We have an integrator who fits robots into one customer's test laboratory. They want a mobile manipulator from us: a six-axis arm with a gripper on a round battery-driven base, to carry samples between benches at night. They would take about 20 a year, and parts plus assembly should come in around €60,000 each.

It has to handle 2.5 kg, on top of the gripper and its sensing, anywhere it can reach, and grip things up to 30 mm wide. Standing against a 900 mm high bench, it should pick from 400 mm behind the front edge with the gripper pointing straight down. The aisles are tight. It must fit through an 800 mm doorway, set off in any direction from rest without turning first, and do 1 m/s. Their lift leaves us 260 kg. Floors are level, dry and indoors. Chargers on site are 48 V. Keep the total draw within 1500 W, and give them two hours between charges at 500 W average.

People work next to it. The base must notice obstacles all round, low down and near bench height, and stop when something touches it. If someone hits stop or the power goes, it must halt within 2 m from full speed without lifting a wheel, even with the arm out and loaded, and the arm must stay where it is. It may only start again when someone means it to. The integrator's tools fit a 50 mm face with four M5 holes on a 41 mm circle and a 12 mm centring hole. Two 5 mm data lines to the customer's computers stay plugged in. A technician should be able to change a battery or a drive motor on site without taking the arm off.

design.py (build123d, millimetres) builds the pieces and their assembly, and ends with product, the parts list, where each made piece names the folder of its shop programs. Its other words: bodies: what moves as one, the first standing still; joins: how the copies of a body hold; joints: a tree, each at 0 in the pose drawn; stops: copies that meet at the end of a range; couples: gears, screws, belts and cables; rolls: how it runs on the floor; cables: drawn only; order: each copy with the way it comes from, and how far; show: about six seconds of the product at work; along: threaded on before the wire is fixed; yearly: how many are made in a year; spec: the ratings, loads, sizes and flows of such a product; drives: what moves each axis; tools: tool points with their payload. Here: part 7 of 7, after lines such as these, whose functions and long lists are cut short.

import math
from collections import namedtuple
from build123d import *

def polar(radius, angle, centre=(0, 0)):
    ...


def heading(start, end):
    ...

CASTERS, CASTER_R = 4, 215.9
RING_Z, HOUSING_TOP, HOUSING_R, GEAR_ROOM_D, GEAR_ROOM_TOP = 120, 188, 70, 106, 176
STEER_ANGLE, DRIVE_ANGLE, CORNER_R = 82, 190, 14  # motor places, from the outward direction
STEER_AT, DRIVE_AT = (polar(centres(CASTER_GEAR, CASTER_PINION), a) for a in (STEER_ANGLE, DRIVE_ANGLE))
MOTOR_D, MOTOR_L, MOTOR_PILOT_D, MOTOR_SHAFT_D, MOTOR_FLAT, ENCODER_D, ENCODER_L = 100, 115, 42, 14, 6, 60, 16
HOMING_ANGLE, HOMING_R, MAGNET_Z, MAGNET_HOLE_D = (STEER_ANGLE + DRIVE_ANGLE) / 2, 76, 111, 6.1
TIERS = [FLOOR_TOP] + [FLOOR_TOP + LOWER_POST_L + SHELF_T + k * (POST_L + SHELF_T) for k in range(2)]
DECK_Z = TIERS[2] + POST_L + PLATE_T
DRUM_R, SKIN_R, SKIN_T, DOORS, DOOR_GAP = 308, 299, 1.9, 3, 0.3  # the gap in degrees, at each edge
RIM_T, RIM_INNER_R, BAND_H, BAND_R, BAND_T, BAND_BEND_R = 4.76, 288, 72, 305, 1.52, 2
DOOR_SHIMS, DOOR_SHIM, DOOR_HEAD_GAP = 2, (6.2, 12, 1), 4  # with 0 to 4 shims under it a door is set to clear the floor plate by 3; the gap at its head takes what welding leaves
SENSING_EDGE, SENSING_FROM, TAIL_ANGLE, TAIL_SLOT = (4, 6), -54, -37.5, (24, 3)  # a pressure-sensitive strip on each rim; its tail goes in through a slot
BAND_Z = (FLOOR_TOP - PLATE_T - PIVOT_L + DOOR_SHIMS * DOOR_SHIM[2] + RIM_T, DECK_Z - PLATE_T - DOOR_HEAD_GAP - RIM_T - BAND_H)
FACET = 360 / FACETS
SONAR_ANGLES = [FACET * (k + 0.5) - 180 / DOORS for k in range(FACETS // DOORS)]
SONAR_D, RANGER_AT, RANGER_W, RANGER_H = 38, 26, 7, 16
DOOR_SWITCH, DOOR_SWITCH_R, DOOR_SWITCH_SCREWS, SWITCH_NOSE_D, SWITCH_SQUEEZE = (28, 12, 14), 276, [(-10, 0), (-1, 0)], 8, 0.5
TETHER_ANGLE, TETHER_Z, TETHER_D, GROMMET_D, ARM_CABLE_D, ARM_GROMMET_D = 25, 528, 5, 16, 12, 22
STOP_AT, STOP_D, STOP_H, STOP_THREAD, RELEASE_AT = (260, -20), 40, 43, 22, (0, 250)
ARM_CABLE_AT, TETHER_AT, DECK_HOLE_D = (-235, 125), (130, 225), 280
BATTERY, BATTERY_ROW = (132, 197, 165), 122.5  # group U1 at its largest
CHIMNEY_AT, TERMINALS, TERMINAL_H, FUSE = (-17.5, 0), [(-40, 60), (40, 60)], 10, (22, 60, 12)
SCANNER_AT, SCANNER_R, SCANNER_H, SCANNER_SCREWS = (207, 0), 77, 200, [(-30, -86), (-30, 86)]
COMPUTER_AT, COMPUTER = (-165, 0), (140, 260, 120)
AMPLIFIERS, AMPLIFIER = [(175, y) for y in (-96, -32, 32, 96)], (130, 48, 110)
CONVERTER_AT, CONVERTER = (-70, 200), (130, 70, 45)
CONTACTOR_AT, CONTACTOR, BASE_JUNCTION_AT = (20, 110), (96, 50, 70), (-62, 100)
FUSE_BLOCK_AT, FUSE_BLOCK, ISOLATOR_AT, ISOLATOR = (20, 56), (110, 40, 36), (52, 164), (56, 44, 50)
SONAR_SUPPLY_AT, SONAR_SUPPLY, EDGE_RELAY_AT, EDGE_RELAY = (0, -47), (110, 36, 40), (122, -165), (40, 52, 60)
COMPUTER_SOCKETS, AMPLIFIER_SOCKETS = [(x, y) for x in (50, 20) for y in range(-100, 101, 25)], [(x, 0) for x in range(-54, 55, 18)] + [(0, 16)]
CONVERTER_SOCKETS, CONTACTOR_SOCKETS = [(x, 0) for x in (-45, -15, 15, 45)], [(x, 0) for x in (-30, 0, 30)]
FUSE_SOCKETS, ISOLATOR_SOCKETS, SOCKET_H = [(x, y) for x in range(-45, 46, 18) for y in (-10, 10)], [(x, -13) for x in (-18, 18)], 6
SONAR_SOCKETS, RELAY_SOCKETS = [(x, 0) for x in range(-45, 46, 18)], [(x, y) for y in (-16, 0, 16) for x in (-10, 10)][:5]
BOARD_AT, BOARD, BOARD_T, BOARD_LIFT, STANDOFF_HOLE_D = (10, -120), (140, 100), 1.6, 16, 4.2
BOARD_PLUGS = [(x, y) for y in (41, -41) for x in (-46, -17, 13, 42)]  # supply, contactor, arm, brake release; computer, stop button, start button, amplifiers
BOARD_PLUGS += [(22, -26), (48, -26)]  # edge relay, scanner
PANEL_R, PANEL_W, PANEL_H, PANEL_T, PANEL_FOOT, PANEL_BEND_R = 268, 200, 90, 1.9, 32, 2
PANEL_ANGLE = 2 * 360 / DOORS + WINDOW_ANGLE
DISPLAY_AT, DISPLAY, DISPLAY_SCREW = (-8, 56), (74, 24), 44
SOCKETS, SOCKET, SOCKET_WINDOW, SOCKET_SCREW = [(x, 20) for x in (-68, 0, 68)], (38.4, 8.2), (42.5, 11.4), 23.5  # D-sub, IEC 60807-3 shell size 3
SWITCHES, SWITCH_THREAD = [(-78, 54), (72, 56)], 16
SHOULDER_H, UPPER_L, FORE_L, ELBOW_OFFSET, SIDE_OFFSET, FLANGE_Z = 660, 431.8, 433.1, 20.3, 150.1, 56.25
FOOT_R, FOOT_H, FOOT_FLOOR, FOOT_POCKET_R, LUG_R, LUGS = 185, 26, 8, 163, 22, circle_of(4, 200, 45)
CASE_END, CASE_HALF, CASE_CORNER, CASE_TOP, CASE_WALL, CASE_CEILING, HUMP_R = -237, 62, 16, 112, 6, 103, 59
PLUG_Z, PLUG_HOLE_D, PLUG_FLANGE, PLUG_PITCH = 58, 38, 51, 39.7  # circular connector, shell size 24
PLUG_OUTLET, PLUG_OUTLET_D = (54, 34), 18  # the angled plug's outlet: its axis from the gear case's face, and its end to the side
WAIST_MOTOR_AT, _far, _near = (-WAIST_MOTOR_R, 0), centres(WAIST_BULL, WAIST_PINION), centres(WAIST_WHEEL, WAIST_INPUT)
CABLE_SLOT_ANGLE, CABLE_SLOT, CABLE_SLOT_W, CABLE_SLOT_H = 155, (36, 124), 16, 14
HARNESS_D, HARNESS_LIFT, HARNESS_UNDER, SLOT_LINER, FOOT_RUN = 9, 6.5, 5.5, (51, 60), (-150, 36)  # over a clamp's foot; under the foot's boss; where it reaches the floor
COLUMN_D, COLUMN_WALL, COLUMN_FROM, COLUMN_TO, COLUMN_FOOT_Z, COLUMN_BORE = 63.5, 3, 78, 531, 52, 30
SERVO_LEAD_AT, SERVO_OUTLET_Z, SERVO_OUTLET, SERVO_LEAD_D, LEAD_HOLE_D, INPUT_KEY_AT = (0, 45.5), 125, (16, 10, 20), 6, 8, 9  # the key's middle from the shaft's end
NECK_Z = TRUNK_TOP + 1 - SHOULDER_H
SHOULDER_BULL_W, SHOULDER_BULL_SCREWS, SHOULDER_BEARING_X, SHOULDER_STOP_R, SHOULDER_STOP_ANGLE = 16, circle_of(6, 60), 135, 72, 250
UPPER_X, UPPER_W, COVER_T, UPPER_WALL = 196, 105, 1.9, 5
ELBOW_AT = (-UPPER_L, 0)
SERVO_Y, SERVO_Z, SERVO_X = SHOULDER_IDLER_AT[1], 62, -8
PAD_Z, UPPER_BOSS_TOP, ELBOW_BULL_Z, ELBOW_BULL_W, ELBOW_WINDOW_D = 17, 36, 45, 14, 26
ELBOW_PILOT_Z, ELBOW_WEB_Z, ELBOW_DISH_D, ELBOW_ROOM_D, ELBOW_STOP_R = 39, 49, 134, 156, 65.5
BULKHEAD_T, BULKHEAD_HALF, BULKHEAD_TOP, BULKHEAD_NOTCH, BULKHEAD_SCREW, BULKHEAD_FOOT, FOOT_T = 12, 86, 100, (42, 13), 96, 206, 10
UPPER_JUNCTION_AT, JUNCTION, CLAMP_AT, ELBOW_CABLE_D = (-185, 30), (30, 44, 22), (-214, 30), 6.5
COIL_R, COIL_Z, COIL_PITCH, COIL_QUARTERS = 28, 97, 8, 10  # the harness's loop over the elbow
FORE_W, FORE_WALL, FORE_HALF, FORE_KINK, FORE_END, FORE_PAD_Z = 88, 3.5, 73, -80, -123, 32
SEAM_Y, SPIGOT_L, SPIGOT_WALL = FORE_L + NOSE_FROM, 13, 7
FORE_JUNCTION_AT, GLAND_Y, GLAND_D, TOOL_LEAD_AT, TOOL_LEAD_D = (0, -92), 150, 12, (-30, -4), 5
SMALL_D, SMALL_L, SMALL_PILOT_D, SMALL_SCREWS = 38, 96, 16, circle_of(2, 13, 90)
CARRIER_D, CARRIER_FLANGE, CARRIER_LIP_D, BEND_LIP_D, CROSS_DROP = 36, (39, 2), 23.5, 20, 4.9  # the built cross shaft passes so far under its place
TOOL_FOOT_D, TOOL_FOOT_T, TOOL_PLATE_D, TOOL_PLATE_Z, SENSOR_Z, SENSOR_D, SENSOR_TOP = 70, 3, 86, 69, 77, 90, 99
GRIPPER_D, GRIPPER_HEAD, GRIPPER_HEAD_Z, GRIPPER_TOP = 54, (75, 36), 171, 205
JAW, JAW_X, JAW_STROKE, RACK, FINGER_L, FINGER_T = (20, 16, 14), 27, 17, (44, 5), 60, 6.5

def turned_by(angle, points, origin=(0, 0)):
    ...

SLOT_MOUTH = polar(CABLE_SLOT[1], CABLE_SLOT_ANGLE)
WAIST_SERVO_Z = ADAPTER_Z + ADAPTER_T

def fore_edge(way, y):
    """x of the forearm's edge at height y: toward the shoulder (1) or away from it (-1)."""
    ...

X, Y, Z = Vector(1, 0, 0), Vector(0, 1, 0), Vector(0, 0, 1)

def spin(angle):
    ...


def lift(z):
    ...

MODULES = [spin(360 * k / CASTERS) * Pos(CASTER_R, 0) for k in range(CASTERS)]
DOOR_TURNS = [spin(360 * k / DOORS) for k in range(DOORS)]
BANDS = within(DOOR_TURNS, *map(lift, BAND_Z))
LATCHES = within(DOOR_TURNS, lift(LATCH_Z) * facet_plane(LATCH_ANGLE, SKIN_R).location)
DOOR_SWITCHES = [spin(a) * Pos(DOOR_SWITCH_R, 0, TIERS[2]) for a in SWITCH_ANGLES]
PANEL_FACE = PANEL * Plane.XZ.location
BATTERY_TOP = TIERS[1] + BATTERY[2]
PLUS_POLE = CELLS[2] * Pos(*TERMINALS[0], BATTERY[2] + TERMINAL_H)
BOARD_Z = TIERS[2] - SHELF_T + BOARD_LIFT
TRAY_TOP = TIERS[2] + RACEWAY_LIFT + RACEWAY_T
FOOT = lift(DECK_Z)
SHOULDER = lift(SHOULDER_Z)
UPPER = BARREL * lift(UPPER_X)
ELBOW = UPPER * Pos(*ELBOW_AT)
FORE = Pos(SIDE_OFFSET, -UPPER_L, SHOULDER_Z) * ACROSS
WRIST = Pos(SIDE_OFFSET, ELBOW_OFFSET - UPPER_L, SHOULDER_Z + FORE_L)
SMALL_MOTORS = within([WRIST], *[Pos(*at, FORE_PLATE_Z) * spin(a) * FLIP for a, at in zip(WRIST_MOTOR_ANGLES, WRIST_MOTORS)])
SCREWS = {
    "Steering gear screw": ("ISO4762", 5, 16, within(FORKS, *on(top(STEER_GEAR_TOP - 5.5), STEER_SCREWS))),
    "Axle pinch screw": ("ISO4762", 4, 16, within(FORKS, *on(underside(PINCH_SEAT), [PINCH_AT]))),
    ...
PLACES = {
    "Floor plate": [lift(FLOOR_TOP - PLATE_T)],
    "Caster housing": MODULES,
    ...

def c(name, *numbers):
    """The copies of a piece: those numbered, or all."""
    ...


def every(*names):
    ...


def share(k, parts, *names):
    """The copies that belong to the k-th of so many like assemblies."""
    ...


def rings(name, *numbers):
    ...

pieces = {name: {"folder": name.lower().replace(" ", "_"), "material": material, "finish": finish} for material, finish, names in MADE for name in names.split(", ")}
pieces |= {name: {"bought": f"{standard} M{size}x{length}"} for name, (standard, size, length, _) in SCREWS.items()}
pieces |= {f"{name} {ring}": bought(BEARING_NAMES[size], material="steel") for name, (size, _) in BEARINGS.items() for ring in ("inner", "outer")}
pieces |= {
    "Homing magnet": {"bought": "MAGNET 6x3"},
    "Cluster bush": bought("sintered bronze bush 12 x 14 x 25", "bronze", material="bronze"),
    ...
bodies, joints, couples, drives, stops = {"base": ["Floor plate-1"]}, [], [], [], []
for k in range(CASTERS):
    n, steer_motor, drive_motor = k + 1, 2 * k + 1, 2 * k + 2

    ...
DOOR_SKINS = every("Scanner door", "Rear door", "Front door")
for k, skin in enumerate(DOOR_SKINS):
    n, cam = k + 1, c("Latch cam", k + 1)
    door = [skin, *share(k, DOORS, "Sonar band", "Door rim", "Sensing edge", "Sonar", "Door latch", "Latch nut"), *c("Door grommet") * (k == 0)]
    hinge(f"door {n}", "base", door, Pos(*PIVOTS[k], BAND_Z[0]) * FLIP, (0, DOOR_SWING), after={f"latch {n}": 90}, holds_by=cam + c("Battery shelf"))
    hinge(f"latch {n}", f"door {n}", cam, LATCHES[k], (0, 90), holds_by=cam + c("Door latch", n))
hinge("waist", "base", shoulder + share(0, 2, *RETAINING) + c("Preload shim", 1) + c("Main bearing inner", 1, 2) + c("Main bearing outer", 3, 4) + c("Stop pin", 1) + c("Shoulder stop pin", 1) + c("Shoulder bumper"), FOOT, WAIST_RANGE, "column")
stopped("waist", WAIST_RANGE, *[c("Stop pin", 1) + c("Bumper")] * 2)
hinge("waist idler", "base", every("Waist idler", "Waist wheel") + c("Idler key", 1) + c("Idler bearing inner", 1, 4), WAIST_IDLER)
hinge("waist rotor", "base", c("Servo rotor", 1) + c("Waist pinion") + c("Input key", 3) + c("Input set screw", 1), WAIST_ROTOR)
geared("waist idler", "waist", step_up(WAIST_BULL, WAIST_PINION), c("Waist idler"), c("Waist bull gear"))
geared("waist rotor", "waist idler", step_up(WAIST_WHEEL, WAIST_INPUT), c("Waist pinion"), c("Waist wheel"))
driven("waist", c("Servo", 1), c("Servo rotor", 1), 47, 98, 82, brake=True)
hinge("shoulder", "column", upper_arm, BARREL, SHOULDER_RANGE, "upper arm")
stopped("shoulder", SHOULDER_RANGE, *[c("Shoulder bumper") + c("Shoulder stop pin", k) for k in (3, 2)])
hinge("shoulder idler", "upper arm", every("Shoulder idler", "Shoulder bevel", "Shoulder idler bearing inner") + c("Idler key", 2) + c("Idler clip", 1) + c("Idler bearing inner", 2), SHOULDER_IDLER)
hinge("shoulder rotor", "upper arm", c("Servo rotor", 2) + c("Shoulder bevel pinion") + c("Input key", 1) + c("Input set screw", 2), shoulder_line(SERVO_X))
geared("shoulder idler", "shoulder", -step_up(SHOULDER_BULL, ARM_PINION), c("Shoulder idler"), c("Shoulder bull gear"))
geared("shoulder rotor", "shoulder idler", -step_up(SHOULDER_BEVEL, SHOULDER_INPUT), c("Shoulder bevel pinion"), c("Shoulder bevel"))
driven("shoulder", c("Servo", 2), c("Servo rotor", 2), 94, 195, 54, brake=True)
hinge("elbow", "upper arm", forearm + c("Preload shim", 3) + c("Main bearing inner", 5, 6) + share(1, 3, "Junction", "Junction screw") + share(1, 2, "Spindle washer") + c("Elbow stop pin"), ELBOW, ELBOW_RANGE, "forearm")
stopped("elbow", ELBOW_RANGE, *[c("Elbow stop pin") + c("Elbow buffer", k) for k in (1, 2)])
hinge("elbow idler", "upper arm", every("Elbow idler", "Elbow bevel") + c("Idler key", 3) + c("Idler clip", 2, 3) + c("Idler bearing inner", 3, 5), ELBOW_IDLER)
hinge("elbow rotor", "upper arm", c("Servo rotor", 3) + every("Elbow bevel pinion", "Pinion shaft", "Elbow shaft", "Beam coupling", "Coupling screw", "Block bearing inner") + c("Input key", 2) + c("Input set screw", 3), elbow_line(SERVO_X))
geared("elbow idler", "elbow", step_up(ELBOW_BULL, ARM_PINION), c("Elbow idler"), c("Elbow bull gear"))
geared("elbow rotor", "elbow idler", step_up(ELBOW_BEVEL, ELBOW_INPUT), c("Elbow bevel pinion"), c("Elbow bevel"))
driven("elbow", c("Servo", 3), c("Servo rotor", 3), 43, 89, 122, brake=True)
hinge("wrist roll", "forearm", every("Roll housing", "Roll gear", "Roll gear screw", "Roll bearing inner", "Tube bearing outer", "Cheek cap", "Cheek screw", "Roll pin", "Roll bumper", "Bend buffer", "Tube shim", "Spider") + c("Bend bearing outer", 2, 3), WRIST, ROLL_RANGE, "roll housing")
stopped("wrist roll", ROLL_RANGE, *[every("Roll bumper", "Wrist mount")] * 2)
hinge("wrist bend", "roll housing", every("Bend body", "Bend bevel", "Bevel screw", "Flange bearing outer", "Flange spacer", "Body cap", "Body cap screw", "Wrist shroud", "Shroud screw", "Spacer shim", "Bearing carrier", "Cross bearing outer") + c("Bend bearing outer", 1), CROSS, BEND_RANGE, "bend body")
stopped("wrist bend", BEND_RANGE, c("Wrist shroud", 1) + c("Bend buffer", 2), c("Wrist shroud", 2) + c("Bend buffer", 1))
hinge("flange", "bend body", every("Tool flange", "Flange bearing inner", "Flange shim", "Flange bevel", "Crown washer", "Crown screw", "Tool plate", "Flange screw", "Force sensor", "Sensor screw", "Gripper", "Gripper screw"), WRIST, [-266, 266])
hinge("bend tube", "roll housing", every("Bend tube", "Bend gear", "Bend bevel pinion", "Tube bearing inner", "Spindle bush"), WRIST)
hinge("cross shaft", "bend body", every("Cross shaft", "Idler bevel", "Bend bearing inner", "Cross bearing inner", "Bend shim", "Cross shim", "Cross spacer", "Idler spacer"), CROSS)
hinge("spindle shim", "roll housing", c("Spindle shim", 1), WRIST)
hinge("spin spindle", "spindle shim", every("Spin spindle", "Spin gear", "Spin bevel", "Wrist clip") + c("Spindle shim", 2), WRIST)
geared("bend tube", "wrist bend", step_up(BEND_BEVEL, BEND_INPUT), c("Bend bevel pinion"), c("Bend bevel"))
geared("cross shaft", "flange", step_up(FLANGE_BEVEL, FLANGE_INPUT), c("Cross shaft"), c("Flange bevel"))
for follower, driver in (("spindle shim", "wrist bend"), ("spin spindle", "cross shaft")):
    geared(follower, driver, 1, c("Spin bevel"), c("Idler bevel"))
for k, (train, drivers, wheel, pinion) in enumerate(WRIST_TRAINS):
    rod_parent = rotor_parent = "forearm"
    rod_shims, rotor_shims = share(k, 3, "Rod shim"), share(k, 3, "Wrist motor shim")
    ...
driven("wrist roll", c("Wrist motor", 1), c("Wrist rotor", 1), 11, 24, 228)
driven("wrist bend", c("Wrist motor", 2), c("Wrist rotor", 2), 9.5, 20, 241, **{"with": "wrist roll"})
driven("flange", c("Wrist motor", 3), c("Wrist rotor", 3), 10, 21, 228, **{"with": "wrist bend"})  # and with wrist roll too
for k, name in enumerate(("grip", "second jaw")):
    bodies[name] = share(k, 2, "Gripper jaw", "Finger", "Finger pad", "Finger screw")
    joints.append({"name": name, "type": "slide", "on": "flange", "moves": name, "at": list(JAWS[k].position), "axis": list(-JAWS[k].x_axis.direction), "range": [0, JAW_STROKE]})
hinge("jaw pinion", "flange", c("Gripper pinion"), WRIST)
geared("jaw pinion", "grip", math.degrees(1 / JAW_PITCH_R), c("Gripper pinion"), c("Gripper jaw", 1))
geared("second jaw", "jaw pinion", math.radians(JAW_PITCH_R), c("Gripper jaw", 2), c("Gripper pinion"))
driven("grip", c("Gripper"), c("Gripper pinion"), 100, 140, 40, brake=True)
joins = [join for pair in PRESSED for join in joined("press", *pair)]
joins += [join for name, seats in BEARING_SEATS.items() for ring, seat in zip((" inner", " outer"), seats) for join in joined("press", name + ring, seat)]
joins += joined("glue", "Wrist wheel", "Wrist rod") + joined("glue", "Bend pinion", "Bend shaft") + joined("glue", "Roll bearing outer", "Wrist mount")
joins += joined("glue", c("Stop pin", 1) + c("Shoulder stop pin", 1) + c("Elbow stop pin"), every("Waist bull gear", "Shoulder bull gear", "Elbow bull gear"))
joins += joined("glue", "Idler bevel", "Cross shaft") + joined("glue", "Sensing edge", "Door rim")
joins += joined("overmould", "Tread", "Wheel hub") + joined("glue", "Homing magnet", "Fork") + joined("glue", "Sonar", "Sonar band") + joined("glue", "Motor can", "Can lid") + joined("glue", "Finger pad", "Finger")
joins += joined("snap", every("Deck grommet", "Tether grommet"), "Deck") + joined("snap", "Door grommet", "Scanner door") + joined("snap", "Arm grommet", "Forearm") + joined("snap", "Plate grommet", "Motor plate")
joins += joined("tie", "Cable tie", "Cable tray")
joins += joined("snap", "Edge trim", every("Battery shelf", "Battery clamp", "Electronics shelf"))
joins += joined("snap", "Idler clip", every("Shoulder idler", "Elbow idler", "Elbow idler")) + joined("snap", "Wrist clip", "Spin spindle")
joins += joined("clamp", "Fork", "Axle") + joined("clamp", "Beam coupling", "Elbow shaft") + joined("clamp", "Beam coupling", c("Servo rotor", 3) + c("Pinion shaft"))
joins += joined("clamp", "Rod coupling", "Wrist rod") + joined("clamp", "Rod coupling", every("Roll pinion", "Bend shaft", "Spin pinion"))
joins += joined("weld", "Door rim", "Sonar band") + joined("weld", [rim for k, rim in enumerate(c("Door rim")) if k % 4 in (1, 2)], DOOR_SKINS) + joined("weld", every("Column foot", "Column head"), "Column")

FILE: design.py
# ---- Cables
# 48 V, 80 A: four 12 V batteries in series, through the fuse on the plus pole and the battery switch to the fuse block's first bus.
#   That feeds the converter (10 A fuse, 0.75 mm2), the sonar supply (3 A) and the charging socket (15 A, 1.5 mm2), and through the contactor the second bus.
#   That feeds the two caster amplifiers (25 A each, 2.5 mm2), the arm amplifier (15 A) and the wrist amplifier (10 A).
# 24 V, 12 A: the converter, set on by the panel switch, supplies the stop board (5 A), which feeds the edge relay, and the computer, which feeds the scanner (1 A) and the force sensor.
# 5 V, 3 A: from the computer to 14 encoders, 6 potentiometers, 4 homing sensors and the display, 0.9 A in all. The potentiometers' wipers come back to its analogue inputs.
# 5 V, 12 A: the sonar supply, set on by the computer, feeds each door's 16 modules through a 4 A fuse: 1.4 A a door at rest, and 2 A more in a ping, one door at a time.
# Amplifiers 1 and 2 drive the eight caster motors, one cable each with the encoder's pairs in it; a homing sensor joins its steering motor's cable.
#   A preset in the amplifier, out of the computer's reach, limits each caster's two currents together. Under the arm it is set to 45 N on the floor in any direction:
#   0.75 m/s2, where the wheels would lift at 1.3 with the arm out and loaded. Only the bare base may have the full 115 N, 2 m/s2.
# The arm amplifier drives waist, shoulder and elbow (8.25 A peak, 4 A fuses), the wrist amplifier the wrist (4.23 A peak, 2 A fuses), through junction 3, the arm cable and junctions 1 and 2.
# Each amplifier takes its commands from the computer, and hands it the encoders' counts, on one cable.
# Stop board: each of the stop button's two contacts, and the watchdog on the computer's pulses, drops a self-holding relay. The two relays' contacts in series feed the safe rail:
#   the contactor's coil (0.3 A), the amplifiers' relays (0.2 A), the three brakes (1 A) and the gripper (2 A). The computer reads its state.
#   In series with the button's first contact lie those of the scanner's protective field and of the edge relay, which opens when a sensing edge or a door is pushed, or a lead to one breaks.
#   The controller slows to 0.25 m/s within 2 m of what the sonars see; from that speed the base stops in 0.2 m.
#   Only a new press on the start button, through the contactor's mirror contact, brings the rail back; freeing the stop button starts nothing.
#   Without it each caster's two motors lie in series on one resistor, the steering motor reversed. Their one current brakes the wheel, and its two torques on the fork cancel,
#   so that the fork trails freely and the base stops in its lane: 3.8 A, 2.6 N m a wheel and 0.8 m/s2 from the 1 m/s at which the controller caps it, within 1.2 m. The arm's motors are shorted through resistors, and the wrist sinks slowly.
#   The release button on the deck feeds the brakes from ahead of the stop button, as long as it is held; the shorted motors then let the arm down at about 15 degrees a second.
BEND, RACEWAY_Z, LANE_STEP, LAYER = 3.2, TRAY_TOP + 3, 11, 7
cables = []


def cable(d, *stretches, finish="black rubber"):
    """stretches: (body, frame, corners). Each corner is rounded to BEND diameters."""
    corners = [(body, (frame * Pos(*p)).position) for body, frame, points in stretches for p in points]
    ways = [(b - a).normalized() for (_, a), (_, b) in zip(corners, corners[1:])]
    through = [(*corners[0], ways[0])]
    for (body, here), way_in, way_out in zip(corners[1:], ways, ways[1:]):
        reach = BEND * d * math.tan(math.radians(way_in.get_angle(way_out)) / 2)
        through += [(body, here - way_in * reach, way_in), (body, here + way_out * reach, way_out)] if reach > 0.01 else [(body, here, way_in)]
    through.append((*corners[-1], ways[-1]))
    cables.append({"d": d, "finish": finish, "through": [[body, list(at), list(way)] for body, at, way in through]})


def fixed(*points, frame=Location()):
    return ("base", frame, points)


def sockets(at, size, places):
    return iter([(x, y, TIERS[2] + size[2] + SOCKET_H) for x, y in turned_by(0, places, at)])


def overhead(d, lead, end, **look):
    """From the last corner of lead straight up through a window of the cable tray, across it in layers, and down to a socket."""
    z = RACEWAY_Z + LAYER * (len(cables) % 4 + (d > 5))
    start = (lead[1] * Pos(*lead[2][-1])).position
    cable(d, lead, fixed((start.X, start.Y, z), (*end[:2], z), end), **look)


computer, converter, contactor = sockets(COMPUTER_AT, COMPUTER, COMPUTER_SOCKETS), sockets(CONVERTER_AT, CONVERTER, CONVERTER_SOCKETS), sockets(CONTACTOR_AT, CONTACTOR, CONTACTOR_SOCKETS)
amplifiers = [sockets(at, AMPLIFIER, AMPLIFIER_SOCKETS) for at in AMPLIFIERS]
fuse_block, isolator = sockets(FUSE_BLOCK_AT, FUSE_BLOCK, FUSE_SOCKETS), sockets(ISOLATOR_AT, ISOLATOR, ISOLATOR_SOCKETS)
sonar_supply, edge_relay = sockets(SONAR_SUPPLY_AT, SONAR_SUPPLY, SONAR_SOCKETS), sockets(EDGE_RELAY_AT, EDGE_RELAY, RELAY_SOCKETS)
supply_plug, contactor_plug, arm_plug, release_plug, computer_plug, stop_plug, start_plug, relay_plug, edge_plug, field_plug = ((x, y, BOARD_Z + BOARD_T) for x, y in turned_by(0, BOARD_PLUGS, BOARD_AT))
junction = iter([(x, y, TIERS[2] + JUNCTION[2]) for x, y in turned_by(0, [(-7, 3), (10, 8), (10, 0), (10, -8), (-4, -8), (3, -8)], BASE_JUNCTION_AT)])


def lane(column, row):
    return (CHIMNEY_AT[0] + column * LANE_STEP, row * LANE_STEP)


# Batteries and supply
POLES = [[(place * Pos(*at, BATTERY[2] + TERMINAL_H)).position for at in TERMINALS] for place in PLACES["Battery"]]
LINK_Z = BATTERY_TOP + 38
for a, b in ((POLES[2][1], POLES[3][0]), (POLES[3][1], POLES[1][0]), (POLES[1][1], POLES[0][0])):
    cable(8, fixed(a, (a.X, a.Y, LINK_Z), (b.X, b.Y, LINK_Z), b))
minus, plus = POLES[0][1], (PLUS_POLE * Pos(0, FUSE[0] / 2 - FUSE[1], FUSE[2] / 2)).position
overhead(8, fixed(minus, (minus.X, minus.Y, LINK_Z), (*lane(-4.5, -1), LINK_Z)), next(fuse_block))
overhead(8, fixed(plus, plus - 20 * Y, (*lane(-4.5, 1), plus.Z)), next(isolator), finish="red rubber")
for start in (next(isolator), next(contactor), next(contactor)):
    overhead(8, fixed(start), next(fuse_block), finish="red rubber")
overhead(5, fixed(next(converter)), next(fuse_block))
overhead(5, fixed(next(converter)), next(computer))
overhead(4, fixed(next(converter)), supply_plug)
overhead(4, fixed(next(contactor)), contactor_plug)
for unit in amplifiers:
    overhead(8, fixed(next(fuse_block)), next(unit))
    overhead(6, fixed(next(computer)), next(unit), finish="grey rubber")

# Casters
LEAD_Z, PLUG_R = HOUSING_TOP + MOTOR_L + ENCODER_L / 2, ENCODER_D / 2 + 6
CASTER_LANES = [((4, 1), (4, -1)), ((-1, 1), (1, 1)), ((-3, -1), (-3, 1)), ((1, -1), (-1, -1))]
for k, module in enumerate(MODULES):
    for m, (at, angle) in enumerate(((STEER_AT, STEER_ANGLE), (DRIVE_AT, DRIVE_ANGLE))):
        lead = [(module * Pos(*polar(r, angle, at), LEAD_Z - 2)).position for r in (PLUG_R, PLUG_R + (46, 30)[m])]
        overhead(6, fixed(*lead, (*lane(*CASTER_LANES[k][m]), LEAD_Z - 2)), next(amplifiers[k // 2]))
    rise, end = polar(HOMING_R + 25, HOMING_ANGLE), polar(ENCODER_D / 2, heading(STEER_AT, polar(HOMING_R + 25, HOMING_ANGLE)), STEER_AT)
    cable(3, fixed((*polar(HOMING_R + 9, HOMING_ANGLE), RING_Z - 6), (*rise, RING_Z - 6), (*rise, LEAD_Z), (*end, LEAD_Z), frame=module), finish="grey rubber")

# Stop circuit, panel and scanner
overhead(4, fixed(next(computer)), computer_plug, finish="grey rubber")
for at, plug in ((STOP_AT, stop_plug), (RELEASE_AT, release_plug)):
    cable(4, fixed((*at, DECK_Z - 44), (*at, RACEWAY_Z), (*plug[:2], RACEWAY_Z), plug))
for at, end in zip(SWITCHES, (next(converter), start_plug)):
    overhead(3, fixed((*at, -26), (*at, -42), frame=PANEL_FACE), end)
for before, unit in zip([iter([relay_plug]), *amplifiers], amplifiers):
    overhead(3, fixed(next(before)), next(unit))
for at in (DISPLAY_AT, *SOCKETS[:-1]):
    overhead(4, fixed((*at, -PANEL_T - 10), (*at, -34 if at == DISPLAY_AT else -54), frame=PANEL_FACE), next(computer), finish="grey rubber")
overhead(6, fixed((*SOCKETS[-1], -PANEL_T - 10), (*SOCKETS[-1], -54), frame=PANEL_FACE), next(fuse_block))
overhead(5, fixed((SCANNER_AT[0] - SCANNER_R, -24, LINK_Z - 14), (*lane(3, 0), LINK_Z - 14)), next(computer), finish="grey rubber")
overhead(3, fixed((SCANNER_AT[0] - SCANNER_R, 24, LINK_Z - 14), (*lane(2.5, 1), LINK_Z - 14)), field_plug)
overhead(4, fixed(next(edge_relay)), edge_plug)
for place in DOOR_SWITCHES:
    overhead(3, fixed(*[(x, y, DOOR_SWITCH[2] / 2) for x, y in ((-DOOR_SWITCH[0] / 2, 0), (-26, 0), (-30, 35))], frame=place), next(edge_relay))
for end in (next(fuse_block), next(computer), next(edge_relay)):
    overhead(4, fixed(next(sonar_supply)), end)

# Sonars: a bus from module to module, which also carries the sensing edges' pair, a riser by each door's hinge, and a lead to the sonar supply that hangs in a loop there
RISER_R, SONAR_BACK_R = 283.5, BAND_R - BAND_T - 7
for k, band in enumerate(BANDS):
    for a in SONAR_ANGLES[:-1]:
        r = SONAR_BACK_R + 3.5
        ends = [polar(along, angle + 90, polar(r, angle)) for angle, along in ((a, 32), (a + FACET, -22))]
        cable(3, (f"door {k // 2 + 1}", band, [(*at, BAND_H / 2) for at in (ends[0], polar(r / math.cos(math.radians(FACET / 2)), a + FACET / 2), ends[1])]), finish="grey rubber")
    for rim, way in ((-RIM_T / 2, -1), (BAND_H + RIM_T / 2, 1)):
        tail = [(DRUM_R, 0, rim), (SONAR_BACK_R + 3.5, 0, rim), (SONAR_BACK_R + 3.5, 0, (BAND_H + way * (SONAR_D + 1.5)) / 2)]
        cable(1.5, (f"door {k // 2 + 1}", band * spin(TAIL_ANGLE), tail), finish="grey rubber")
for k, door in enumerate(DOOR_TURNS):
    (low, high), frame, end = (z + BAND_H / 2 for z in BAND_Z), door * spin(SONAR_ANGLES[0]), next(sonar_supply)
    cable(3.5, (f"door {k + 1}", frame, [(SONAR_BACK_R, 0, low), (RISER_R, 0, low), (RISER_R, 0, high), (SONAR_BACK_R, 0, high)]), finish="grey rubber")
    cable(3.5, (f"door {k + 1}", frame, [(SONAR_BACK_R, -12, high), (RISER_R - 5, -12, high)]), fixed((RISER_R - 15, -14, high - 50), (RISER_R - 45, -18, high - 50), (RISER_R - 55, -20, high), frame=frame), fixed((*end[:2], high), end), finish="grey rubber")

# Tethers: two data lines to the laboratory's computers
end = next(computer)
cable(TETHER_D, fixed(end, (*end[:2], RACEWAY_Z + 31), (*TETHER_AT, RACEWAY_Z + 31), *[(x, TETHER_AT[1], z) for x, z in ((TETHER_AT[0], DECK_Z + 22), (285, DECK_Z + 20), (560, 641), (771, 505), (1000, 390))]))

# The second runs along the inside of the scanner door, and leaves it in a loop by the hinge
end, along_door = next(computer), [(*polar(SKIN_R - 9, a), TETHER_Z) for a in range(-47, 14, 15)]
cable(TETHER_D, fixed(end, (*end[:2], RACEWAY_Z + 7), (*lane(2, 0), RACEWAY_Z + 7), (*lane(2, 0), LINK_Z - 4), (100, -110, LINK_Z - 18), (138, -150, TETHER_Z), (138, -185, TETHER_Z - 70), (145, -225, TETHER_Z - 70), (165, -228, TETHER_Z)),
      ("door 1", Location(), [*along_door, (*polar(SKIN_R - 36, TETHER_ANGLE - 5), TETHER_Z), (*polar(SKIN_R - 28, TETHER_ANGLE), TETHER_Z), (*polar(DRUM_R + 10, TETHER_ANGLE), TETHER_Z)]),
      fixed(*[(x, 150, z) for x, z in ((325, 492), (430, 446), (552, 402), (761, 353), (1000, 330))]))

# Arm: the cable from the base, then the harness, which twists on the axes of waist, shoulder and elbow
PLUG_END, LOOP_Z = CASE_END - PLUG_OUTLET[0], DECK_Z + PLUG_Z
end = next(junction)
cable(ARM_CABLE_D, fixed(end, (*end[:2], RACEWAY_Z + 24), (*ARM_CABLE_AT, RACEWAY_Z + 10), (*ARM_CABLE_AT, LOOP_Z), (PLUG_END, PLUG_OUTLET[1] + 15, LOOP_Z), (PLUG_END, PLUG_OUTLET[1], LOOP_Z)))
for d, start in ((7, next(amplifiers[2])), (6, next(amplifiers[3])), (5, arm_plug), (4, next(computer)), (4, next(computer))):
    overhead(d, fixed(start), next(junction))
WAIST_LEAD_AT, HARNESS_Z, CLEAR_Z = (WAIST_MOTOR_AT[0], SERVO_LEAD_AT[1]), PAD_Z + HARNESS_LIFT, UPPER_W - 19
cable(SERVO_LEAD_D, fixed((CASE_END + 10, 0, PLUG_Z + 6), (CASE_END + 30, 0, PLUG_Z + 6), (*WAIST_LEAD_AT, PLUG_Z + 6), (*WAIST_LEAD_AT, WAIST_SERVO_Z + SERVO_OUTLET_Z), frame=FOOT))
jx, jy = UPPER_JUNCTION_AT
# It is held by a clamp and the slot's liner in the foot, hangs from the grommet in the column's head, and is clamped again in the upper arm: 600 twist with the waist, 380 with the shoulder
cable(HARNESS_D, fixed((CASE_END + 10, 0, PLUG_Z - 5), (CASE_END + 30, 0, PLUG_Z - 5), *[(*at, FOOT_FLOOR + HARNESS_LIFT) for at in (FOOT_RUN, SLOT_MOUTH)], *[(*polar(r, CABLE_SLOT_ANGLE), HARNESS_UNDER) for r in (75, -3)], (0, 0, COLUMN_FROM), frame=FOOT),
      ("column", SHOULDER, [(0, 0, NECK_Z), (0, 0, 0), (SHOULDER_BEARING_X - 60, 0, 0)]),
      ("upper arm", UPPER, [(0, 0, HARNESS_Z), (-118, 0, HARNESS_Z), (-150, jy - 4, HARNESS_Z + 4), (jx + JUNCTION[0] / 2, jy - 4, HARNESS_Z + 4)]))
for way in (1, -1):
    beside, outlet = way * (BULKHEAD_HALF + 24), way * (SERVO_Y + SERVO_LEAD_AT[1])
    cable(SERVO_LEAD_D, ("upper arm", UPPER, [(jx, jy + 5 * way, PAD_Z + JUNCTION[2]), (jx, jy + 5 * way, CLEAR_Z), (-60, beside, CLEAR_Z), (70, outlet, SERVO_Z), (SERVO_X + SERVO_OUTLET_Z, outlet, SERVO_Z)]))
fy, face = FORE_JUNCTION_AT[1], FORE_PAD_Z - JUNCTION[2]
# Between the clamp and the grommet the elbow's harness lies in a loose coil, which winds and unwinds with the joint
cable(ELBOW_CABLE_D, ("upper arm", UPPER, [(jx - JUNCTION[0] / 2, jy, HARNESS_Z + 4), (CLAMP_AT[0] - 20, jy, HARNESS_Z + 4), (-300, COIL_R, COIL_Z), (ELBOW_AT[0], COIL_R, COIL_Z)]))
coil = [(COIL_R, COIL_Z - COIL_PITCH * k / 4, 0) for k in range(1, COIL_QUARTERS + 1)] + [(0.8 * COIL_R, COIL_Z - 24, 0.2), (0.45 * COIL_R, COIL_Z - 32, 0.8)]
for k, (r, z, fall) in enumerate(coil):
    place = ELBOW * spin(180 + 90 * k) * Pos(r, 0, z)
    cables[-1]["through"].append(["upper arm", list(place.position), list((place.y_axis.direction - (place.z_axis.direction + place.x_axis.direction) * fall).normalized())])
cable(ELBOW_CABLE_D, ("forearm", FORE, [(0, 0, ELBOW_WEB_Z + UPPER_X - SIDE_OFFSET), (0, 0, FORE_PAD_Z - 4), (0, -62, FORE_PAD_Z - 4), (0, fy + JUNCTION[0] / 2, FORE_PAD_Z - 8)]))
cables[-2]["through"] += cables[-1]["through"]
cables.pop()
for x, motor in zip((0, -7, 7), SMALL_MOTORS):
    rear = (FORE.inverse() * motor * lift(SMALL_L)).position
    z = min(rear.Z, face - 16)
    cable(4, ("forearm", FORE, [(x, fy - 4, face), (x, fy - 4, z), *[(rear.X, rear.Y - 14, z)] * (x != 0), (rear.X, rear.Y, z)]))
lead_x, lead_z, gland_x = ELBOW_OFFSET + TOOL_LEAD_AT[1], TOOL_LEAD_AT[0], fore_edge(1, GLAND_Y)
cable(TOOL_LEAD_D, ("forearm", FORE, [(7, fy + 6, face), (7, fy + 6, lead_z), (lead_x, -50, lead_z), (lead_x, 90, lead_z), (25, GLAND_Y, 0), (gland_x + 22, GLAND_Y, 0), (gland_x + 22, SEAM_Y, 0)]),
      ("flange", WRIST, [(0, 105, 0), (0, 105, SENSOR_Z - 30), (0, 80, SENSOR_Z + 10), (0, SENSOR_D / 2, SENSOR_Z + 10)]))
cable(4, ("flange", WRIST, [(0, SENSOR_D / 2 - 3, SENSOR_TOP), (0, SENSOR_D / 2 - 3, SENSOR_TOP + 36), (0, GRIPPER_D / 2, SENSOR_TOP + 36)]))


# ---- Order of assembly
def put(way, travel, *members):
    """One step: the copies come from that way."""
    return [{"put": [copy for m in members for copy in ([m] if "@" in m else c(m) if isinstance(m, str) else m)], "from": list(way), "travel": travel}]


def first(member):
    return [{"put": c(member) if isinstance(member, str) else member}]


def singly(way, travel, members):
    return [step for copy in members for step in put(way, travel, [copy])]


def clipped(name, *numbers):
    """E-clips go on sideways, mouth first."""
    return [step for k in numbers for step in put(-PLACES[name][k - 1].x_axis.direction, 45, c(name, k))]


def keyed(name, *numbers):
    return [step for k in numbers for step in put(PLACES[name][k - 1].x_axis.direction, 6, c(name, k))]


def driven_in(members, travel=None):
    """Screws go in along their own axes; those that point the same way, in one step."""
    ways = {}
    for copy in c(members) if isinstance(members, str) else members:
        name, _, number = copy.rpartition("-")
        ways.setdefault(tuple(round(v, 4) + 0 for v in PLACES[name][int(number) - 1].z_axis.direction), []).append(copy)
    return [step for way, group in ways.items() for step in put(way, travel or SCREWS[name][2] + 10, group)]


def aside(name, steps, way, travel):
    """A group that is built aside, then put in."""
    return [{"group": name, "steps": steps}, *put(way, travel, "@" + name)]


def caster_steps(k):
    n = k + 1

    def own(*names):
        return share(k, CASTERS, *names)

    wheel = first(own("Wheel hub")) + [{"put": own("Tread"), "in_place": "poured"}] + put(-X, 20, rings("Wheel bearing", 2 * k + 1)) + put(X, 30, own("Wheel sleeve")) + put(X, 20, rings("Wheel bearing", 2 * k + 2)) + put(-X, 20, own("Wheel bevel")) + driven_in(own("Hub screw"))
    shaft = first(own("Drive shaft")) + put(-Z, 40, rings("Shaft bearing", 2 * k + 1)) + put(Z, 40, rings("Shaft bearing", 2 * k + 2)) + keyed("Caster key", 2 * k + 1, 2 * k + 2)
    cluster = first(own("Reducing gear")) + put(Z, 30, own("Cluster bush")) + put(Z, 20, own("Drive gear"))
    steps = first(own("Fork")) + put(X, 10, own("Homing magnet")) + put(Z, 25, own("Idler shaft")) + aside(f"drive shaft {n}", shaft, Z, 115) + put(-Z, 60, own("Wheel pinion")) + driven_in(own("Key set screw"))
    # The offset gear is pressed on before the wheel goes in, while an anvil reaches the foot of its shaft
    steps += put(Z, 70, rings("Ring bearing", n)) + put(Z, 50, own("Steering gear")) + driven_in(own("Steering gear screw")) + put(Z, 35, own("Offset gear"))
    steps += aside(f"cluster {n}", cluster, Z, 35) + put(Z, 10, rings("Steady bearing", n))
    steps += aside(f"wheel {n}", wheel, -Z, 80) + put(-Z, 30, own("Axle spacer")) + put(-X, 105, own("Axle")) + driven_in(own("Axle pinch screw"))
    steps += put(Z, 70, own("Caster housing")) + put(-Z, 90, own("Ring washer")) + driven_in(own("Ring screw"), 90)
    for m in (2 * k + 1, 2 * k + 2):
        motor = first(c("Caster motor", m) + c("Caster rotor", m) + c("Caster motor shim", m)) + keyed("Motor key", m) + put(-Z, 50, c("Motor pinion", m)) + driven_in(c("Pinion set screw", m))
        steps += aside(f"caster motor {m}", motor, Z, 190)
    steps += driven_in(own("Motor screw"), 90) + put(-Z, 90, own("Homing sensor")) + driven_in(own("Homing screw"))
    return [{"group": f"caster {n}", "steps": steps}, {"put": [f"@caster {n}"], "path": [[0, -8, 0], [0, 0, 330]]}]


def door_steps(k):
    rims, bands, way = share(k, DOORS, "Door rim"), share(k, DOORS, "Sonar band"), DOOR_TURNS[k].x_axis.direction
    steps = first(DOOR_SKINS[k : k + 1]) + singly(-Z, 20, [rims[1], bands[0], rims[0]]) + singly(Z, 20, [rims[2], bands[1], rims[3]])
    for number, angle in enumerate(SONAR_ANGLES):
        steps += put(-Vector(polar(1, 360 * k / DOORS + angle)), 30, share(k, DOORS, "Sonar")[number :: len(SONAR_ANGLES)])
    steps += put(way, 30, share(k, DOORS, "Sensing edge"))
    out = LATCHES[k].z_axis.direction
    # The latch comes down inside the door, goes in from behind, and is then turned shut
    latch = {"put": share(k, DOORS, "Door latch", "Latch cam"), "path": [list(-17 * out), [0, 0, 480]], "turn": {"at": list(LATCHES[k].position), "axis": list(out), "angle": 90}}
    return aside(f"door {k + 1}", steps + put(TETHER_WAY, 15, "Door grommet") * (k == 0), way, 200) + [latch] + put(out, 10, c("Latch nut", k + 1))


TETHER_WAY, PANEL_WAY = Vector(polar(1, TETHER_ANGLE)), Vector(polar(1, PANEL_ANGLE))
# With a door open and the clamp's nuts run up, the batteries lift over the tray and slide out between the posts
battery_deck = first("Battery shelf") + put(Z, 15, c("Edge trim", 1)) + put(Z, 10, "Battery tray") + driven_in("Tray screw") + driven_in("Clamp stud") + put(-Z, 25, c("Clamp nut", 1, 2)) + put(Z, 30, "Battery", "Laser scanner") + driven_in("Scanner screw")
battery_deck += put(Z, 60, "Battery clamp") + put(Z, 15, c("Edge trim", 2)) + put(Z, 30, c("Clamp nut", 3, 4)) + put(Z, 15, "Main fuse") + driven_in("Terminal screw")
panel = first("Connector panel") + put(-PANEL_WAY, 40, "Display", "Data socket", "Charging socket") + driven_in("Socket screw") + put(PANEL_WAY, 40, "Panel switch", "Start button") + put(-PANEL_WAY, 40, "Panel switch nut")
electronics = first("Electronics shelf") + put(Z, 15, c("Edge trim", 3)) + put(-Z, 25, "Board standoff") + put(Z, 20, "Stop board") + driven_in("Board screw") + aside("panel", panel, Z, 40) + driven_in("Panel screw")
electronics += put(Z, 30, c("Junction", 3)) + driven_in(c("Junction screw", 5, 6)) + put(Z, 160, "Computer", "Amplifier", "Arm amplifier", "Wrist amplifier", "Converter", "Contactor", "Fuse block", "Battery switch", "Sonar supply", "Edge relay") + driven_in("Unit screw")
electronics += put(Z, 20, "Tray post") + put(Z, 20, "Cable tray") + driven_in("Cable tray screw")
electronics += [{"put": c("Cable tie"), "in_place": "tied"}]
deck = first("Deck") + put(Z, 60, "Stop button", "Release button", "Handle", "Deck grommet", "Tether grommet") + put(-Z, 50, "Stop button nut") + driven_in("Handle screw")


def idler_steps(k, shaft, cartridge, outer, up):
    """The bearing next to the teeth is pressed on the idler first, the two into the cartridge, and the other bearing on both, so that no force goes through the balls.
    The cartridge then goes into its boss from the way that its flange looks."""
    inner = rings("Idler bearing", k + 1)
    near, far, way = (outer, inner, -up) if k == 1 else (inner, outer, up)
    steps = first(cartridge) + aside(f"{shaft.lower()} shaft", first(shaft) + put(-way, 80, near), way, 80) + put(-way, 45, far) + clipped("Idler clip", 2) * (k == 2)
    return aside(shaft.lower(), steps, up, 110) + keyed("Idler key", k + 1)


def mesh_set(k):
    """Once its bull gear runs on its own bearings, a cartridge is turned and screwed tight."""
    return driven_in(share(k, 3, "Cartridge screw"), 90)


def servo(number):
    return c("Servo", number) + c("Servo rotor", number)


def retained(k, way, travel):
    """Shim, bush and retainer close a pair of main bearings from that way."""
    return singly(way, travel, c("Preload shim", k + 1) + c("Cable bush", k + 1) + c("Bearing retainer", k + 1)) + driven_in(share(k, 2, "Retainer screw"), travel + 10)


waist_motor = first(servo(1)) + keyed("Input key", 3) + put(-Z, 35, "Waist pinion") + driven_in(c("Input set screw", 1)) + aside("adapter", first("Motor adapter") + put(Z, 15, "Lead grommet"), -Z, 40) + driven_in(c("Servo screw")[:4])
trunk = first("Trunk") + put(-X, 20, "Receptacle", "Arm plug") + driven_in("Receptacle screw") + put(-Y, 15, "Sight plug")
waist_drive = aside("waist motor", waist_motor, Z, 510) + driven_in("Adapter screw") + aside("motor can", first("Can lid") + put(-Z, 20, "Motor can"), Z, 480) + driven_in("Lid screw")
column = first("Column") + put(-Z, 25, "Column foot") + put(Z, 25, "Column head") + put(Z, 15, "Column grommet") + put(Z, 20, "Shoulder") + driven_in("Neck screw") + put(-Z, 530, rings("Main bearing", 2))
block = first("Pinion shaft") + put(-Y, 40, rings("Block bearing", 1)) + put(Y, 40, rings("Block bearing", 2)) + put(Y, 70, "Pinion block") + keyed("Input key", 2) + put(-Y, 25, "Elbow bevel pinion") + driven_in(c("Input set screw", 3))
arm_motors = first("Motor bulkhead") + aside("shoulder motor", first(servo(2)) + keyed("Input key", 1) + put(-Y, 25, "Shoulder bevel pinion") + driven_in(c("Input set screw", 2)), Y, 60) + put(Y, 40, servo(3)) + driven_in(c("Servo screw")[4:])
arm_motors += put(-Y, 40, c("Beam coupling", 1)) + put(-Y, 40, "Elbow shaft") + put(-Y, 25, c("Beam coupling", 2)) + aside("pinion block", block, -Y, 25) + driven_in("Coupling screw")
tube = first("Bend tube") + put(-Z, 15, c("Spindle bush", 1)) + put(Z, 15, c("Spindle bush", 2)) + put(-Z, 30, rings("Tube bearing", 1)) + put(Z, 30, rings("Tube bearing", 2)) + put(Z, 30, "Tube shim")
mount = first("Wrist mount") + put(-Z, 45, rings("Roll bearing", 2)) + put(-Z, 40, "Roll spacer") + driven_in("Spacer set screw") + put(-Z, 15, rings("Roll bearing", 1))
# The upper bearing is pressed on the flange at the bench; an anvil backs the lower one's inner ring from between the cheeks, and the cap pushes the outer ring home
tool_flange = first("Tool flange") + put(-Z, 45, "Body cap") + put(-Z, 45, rings("Flange bearing", 2))
bend_body = first("Bend body") + put(Z, 40, rings("Flange bearing", 1)) + put(Z, 30, "Flange spacer") + put(Z, 15, "Spacer shim") + aside("tool flange", tool_flange, Z, 45) + driven_in("Body cap screw")
bend_body += put(-Z, 55, "Flange shim") + put(-Z, 55, "Flange bevel") + put(-Z, 50, "Crown washer") + driven_in("Crown screw", 60) + put(-Z, 50, "Bend bevel") + driven_in("Bevel screw")
# The cross shaft is built on the bench, passes under the flange's bevel and rises into mesh; the finished bend body then comes down the slots in the yoke
cross = first("Cross shaft") + singly(-X, 65, every("Idler bevel", "Idler spacer", "Spider"))
bend_body += [{"group": "cross shaft", "steps": cross}, {"put": ["@cross shaft"], "path": [[0, 0, -CROSS_DROP], [90, 0, 0]]}]
bend_body += put(X, 20, "Bearing carrier") + put(X, 20, rings("Cross bearing")) + put(-X, 40, "Cross spacer") + put(-X, 20, rings("Bend bearing", 1))
spindle = first("Spin spindle") + put(Z, 25, "Spin bevel") + put(-Z, 100, c("Spindle shim", 1))
wrist = first("Roll housing") + put(-Z, 15, "Roll pin") + put(-Z, 15, "Roll bumper") + put(Z, 80, "Bend buffer") + aside("bend tube", tube, -Z, 70) + put(Z, 80, "Bend bevel pinion") + aside("wrist mount", mount, -Z, 65)
wrist += put(-Z, 25, "Roll gear") + driven_in("Roll gear screw") + put(-Z, 12, "Bend gear") + aside("spin spindle", spindle, Z, 160) + put(-Z, 15, c("Spindle shim", 2)) + put(-Z, 15, "Spin gear") + clipped("Wrist clip", 1)
wrist += aside("bend body", bend_body, Z, 80) + singly(X, 20, c("Cross shim") + c("Bend shim", 1)) + singly(-X, 20, c("Bend shim")[1:])
wrist += put(X, 20, rings("Bend bearing", 2)) + put(-X, 20, rings("Bend bearing", 3)) + driven_in("Cheek cap", 15) + driven_in("Cheek screw")
wrist += put(Y, 50, c("Wrist shroud", 1)) + put(-Y, 50, c("Wrist shroud", 2)) + driven_in("Shroud screw")
nose = first("Forearm nose")
wrist_motors = first("Motor plate") + put(Z, 15, "Plate grommet")
for k, shaft in enumerate(("Roll pinion", "Bend shaft", "Spin pinion")):
    steps = first(shaft) + put(-Z, 20, rings("Pinion bearing", 2 * k + 1)) + put(Z, 50, rings("Pinion bearing", 2 * k + 2)) + (keyed("Wrist key", 4) + put(Z, 12, "Bend pinion")) * (k == 1)
    steps += put(-Z, 15, c("Rod coupling", k + 1)) + put(-Z, 15, c("Wrist rod", k + 1)) + driven_in(share(k, 3, "Rod coupling screw"))
    steps += keyed("Wrist key", k + 1) + put(-Z, 20, c("Wrist wheel", k + 1)) + singly(-Z, 10, share(k, 3, "Rod shim")[::-1]) + put(-Z, 10, rings("Rod bearing", k + 1))
    nose += aside(shaft.lower(), steps, -Z, 115)
    wrist_motors += put(-Z, 25, c("Wrist motor", k + 1) + c("Wrist rotor", k + 1) + share(k, 3, "Wrist motor shim"))
nose += aside("wrist motors", wrist_motors + driven_in("Wrist motor screw"), -Z, 15) + aside("wrist", wrist, Z, 60) + driven_in("Mount screw")
fore = first("Forearm") + put(Y, 15, "Arm grommet") + put(-X, 90, c("Junction", 2)) + driven_in(c("Junction screw", 3, 4))
fore += [{"group": "nose", "steps": nose}, {"put": ["@nose"], "path": [[0, 0, SPIGOT_L + 2], [-100, 0, 0]]}] + driven_in("Nose screw") + driven_in("Plate screw")
upper = first("Upper arm") + put(-X, 25, c("Shoulder stop pin", 2, 3)) + put(X, 100, "Locating pin", "Diamond pin", "Elbow buffer") + aside("shoulder spindle", first("Shoulder spindle") + put(X, 15, "Spindle dowel"), -X, 15) + put(X, 95, share(0, 2, "Spindle washer")) + driven_in("Spindle screw")
upper += put(X, 100, c("Junction", 1), "Cable clamp", c("Harness clamp", 2)) + driven_in(c("Junction screw", 1, 2)) + driven_in(c("Cable clamp screw", 1, 3))

upper += idler_steps(1, "Shoulder idler", "Shoulder cartridge", rings("Shoulder idler bearing"), X) + put(X, 80, "Shoulder bevel") + clipped("Idler clip", 1) + put(X, 105, rings("Main bearing", 5)) + put(X, 90, rings("Main bearing", 6))
upper += idler_steps(2, "Elbow idler", "Idler cartridge", rings("Idler bearing", 5), X) + put(X, 75, "Bearing keeper") + driven_in("Keeper screw", 80) + aside("arm motors", arm_motors, X, 100) + driven_in("Bulkhead screw") + driven_in("Block screw")
arm = first("Foot") + put(Z, 25, "Trunk dowel", "Trunk diamond pin", c("Stop pin", 2), c("Harness clamp", 1)) + driven_in(c("Cable clamp screw", 2)) + put(Z, 25, "Bumper")
arm += put(-Z, 40, rings("Main bearing", 1)) + put(-Z, 20, "Slot liner") + idler_steps(0, "Waist idler", "Waist cartridge", rings("Idler bearing", 4), Z)
arm += aside("waist gear", first("Waist bull gear") + put(-Z, 25, c("Stop pin", 1)), Z, 85) + put(Z, 20, "Waist wheel")
arm += aside("trunk", trunk, Z, 75) + driven_in("Trunk screw") + waist_drive + aside("column", column, Z, 540) + driven_in("Column screw", 70) + retained(0, -Z, 25) + mesh_set(0) + put(Z, 15, "Access plug")
arm += put(X, 40, rings("Main bearing", 3)) + put(X, 25, rings("Main bearing", 4)) + put(X, 20, "Gear guard") + aside("shoulder gear", first("Shoulder bull gear") + put(X, 25, c("Shoulder stop pin", 1)), X, 35) + driven_in("Bull gear screw") + put(X, 15, "Shoulder bumper")
arm += aside("upper arm", upper, X, 70) + retained(1, -X, 250) + mesh_set(1) + driven_in("Guard screw") + put(-X, 15, "Shoulder cap") + driven_in("Cap screw")
arm += put(-X, 50, "Elbow spindle") + aside("forearm", fore, -X, 330) + put(X, 75, c("Preload shim", 3)) + aside("elbow gear", first("Elbow bull gear") + put(-X, 25, "Elbow stop pin"), X, 90)
arm += put(X, 65, share(1, 2, "Spindle washer")) + driven_in("Elbow screw", 125) + mesh_set(2) + put(X, 70, "Elbow grommet") + put(X, 45, "Elbow bevel") + clipped("Idler clip", 3)
arm += put(X, 20, "Upper arm cover") + driven_in("Upper cover screw") + put(-X, 20, "Forearm cover") + driven_in("Fore cover screw")
hand = first(every("Gripper", "Gripper pinion", "Gripper jaw")) + put(Z, 20, "Finger") + driven_in("Finger screw") + put(-X, 10, c("Finger pad", 1)) + put(X, 10, c("Finger pad", 2)) + put(-Z, 20, "Force sensor") + driven_in("Gripper screw")

# The base is built on a trestle, and set on its wheels when its doors are hung.
# In service a caster motor is unscrewed through the floor plate, lifted 49 and taken out by a door; without its motors a module lifts out the same way
order = first("Floor plate") + put(Z, 20, "Standoff") + [step for k in range(CASTERS) for step in caster_steps(k)] + driven_in("Module screw")
order += put(Z, 230, "Lower post") + driven_in("Floor screw") + driven_in(share(0, 2, "Post stud")) + aside("batteries", battery_deck, Z, 45)
order += put(Z, 220, share(0, 2, "Post")) + driven_in(share(1, 2, "Post stud")) + [step for k in range(DOORS) for step in door_steps(k)]
order += [step for k in reversed(range(DOOR_SHIMS)) for step in put(-Z, 10, c("Door shim")[k::DOOR_SHIMS])] + driven_in("Pivot screw", 30)
order += aside("electronics", electronics, Z, 260)
order += [{"put": share(k, DOORS, "Door switch", "Switch nose"), "path": [list(-12 * place.x_axis.direction), [0, 0, 260]]} for k, place in enumerate(DOOR_SWITCHES)] + driven_in("Switch screw")
order += put(Z, 240, share(1, 2, "Post")) + aside("deck", deck, Z, 60) + driven_in("Deck screw") + put(Z, 25, "Door pin")
order += aside("arm", arm, Z, 60) + driven_in("Lug bolt") + put(Z, 20, "Tool plate") + driven_in("Flange screw") + aside("hand", hand, Z, 20) + driven_in("Sensor screw")

STEERS = [f"steer {k + 1}" for k in range(CASTERS)]
product = {
    "name": "Mobile manipulator robot: PUMA 560 arm on a Nomadic XR4000 base",
    "yearly": 20,
    "pieces": pieces,
    "bodies": bodies,
    "joins": joins,
    "joints": joints,
    "couples": couples,
    "stops": stops,
    "drives": drives,
    "rolls": {"along": [0, -1, 0], "wheels": [[f"wheel {k + 1}", f"Tread-{k + 1}"] for k in range(CASTERS)]},
    "tools": [{"on": "Tool flange-1", "at": list((WRIST * lift(FLANGE_Z + 100)).position), "payload_kg": 2.5}],
    "cables": cables,
    "order": order,
    "show": [  # it only displays the joints; in use the controller rests the arm while the base drives, to stay within 1500 W
        {"move": {"roll": 400, "waist": 40, "elbow": 60}, "seconds": 1.5},
        {"move": {"shoulder": 20, "elbow": 110, "wrist bend": 50, "flange": 90}, "seconds": 1.2},
        {"move": {"grip": JAW_STROKE - 2}, "seconds": 0.5},
        {"move": {"shoulder": -70, "elbow": 130, "waist": 170, "wrist roll": 150, "wrist bend": -60, "flange": -200, **{name: 360 for name in STEERS}}, "seconds": 2},
        {"move": {"roll": 0, "shoulder": 0, "elbow": 100, "wrist roll": 0, "wrist bend": 80}, "seconds": 1.5},
        {"move": {"grip": 0}, "seconds": 0.5},
    ],
    "spec": {"grams": 210500, "volts": 48, "watts": 1500},
}
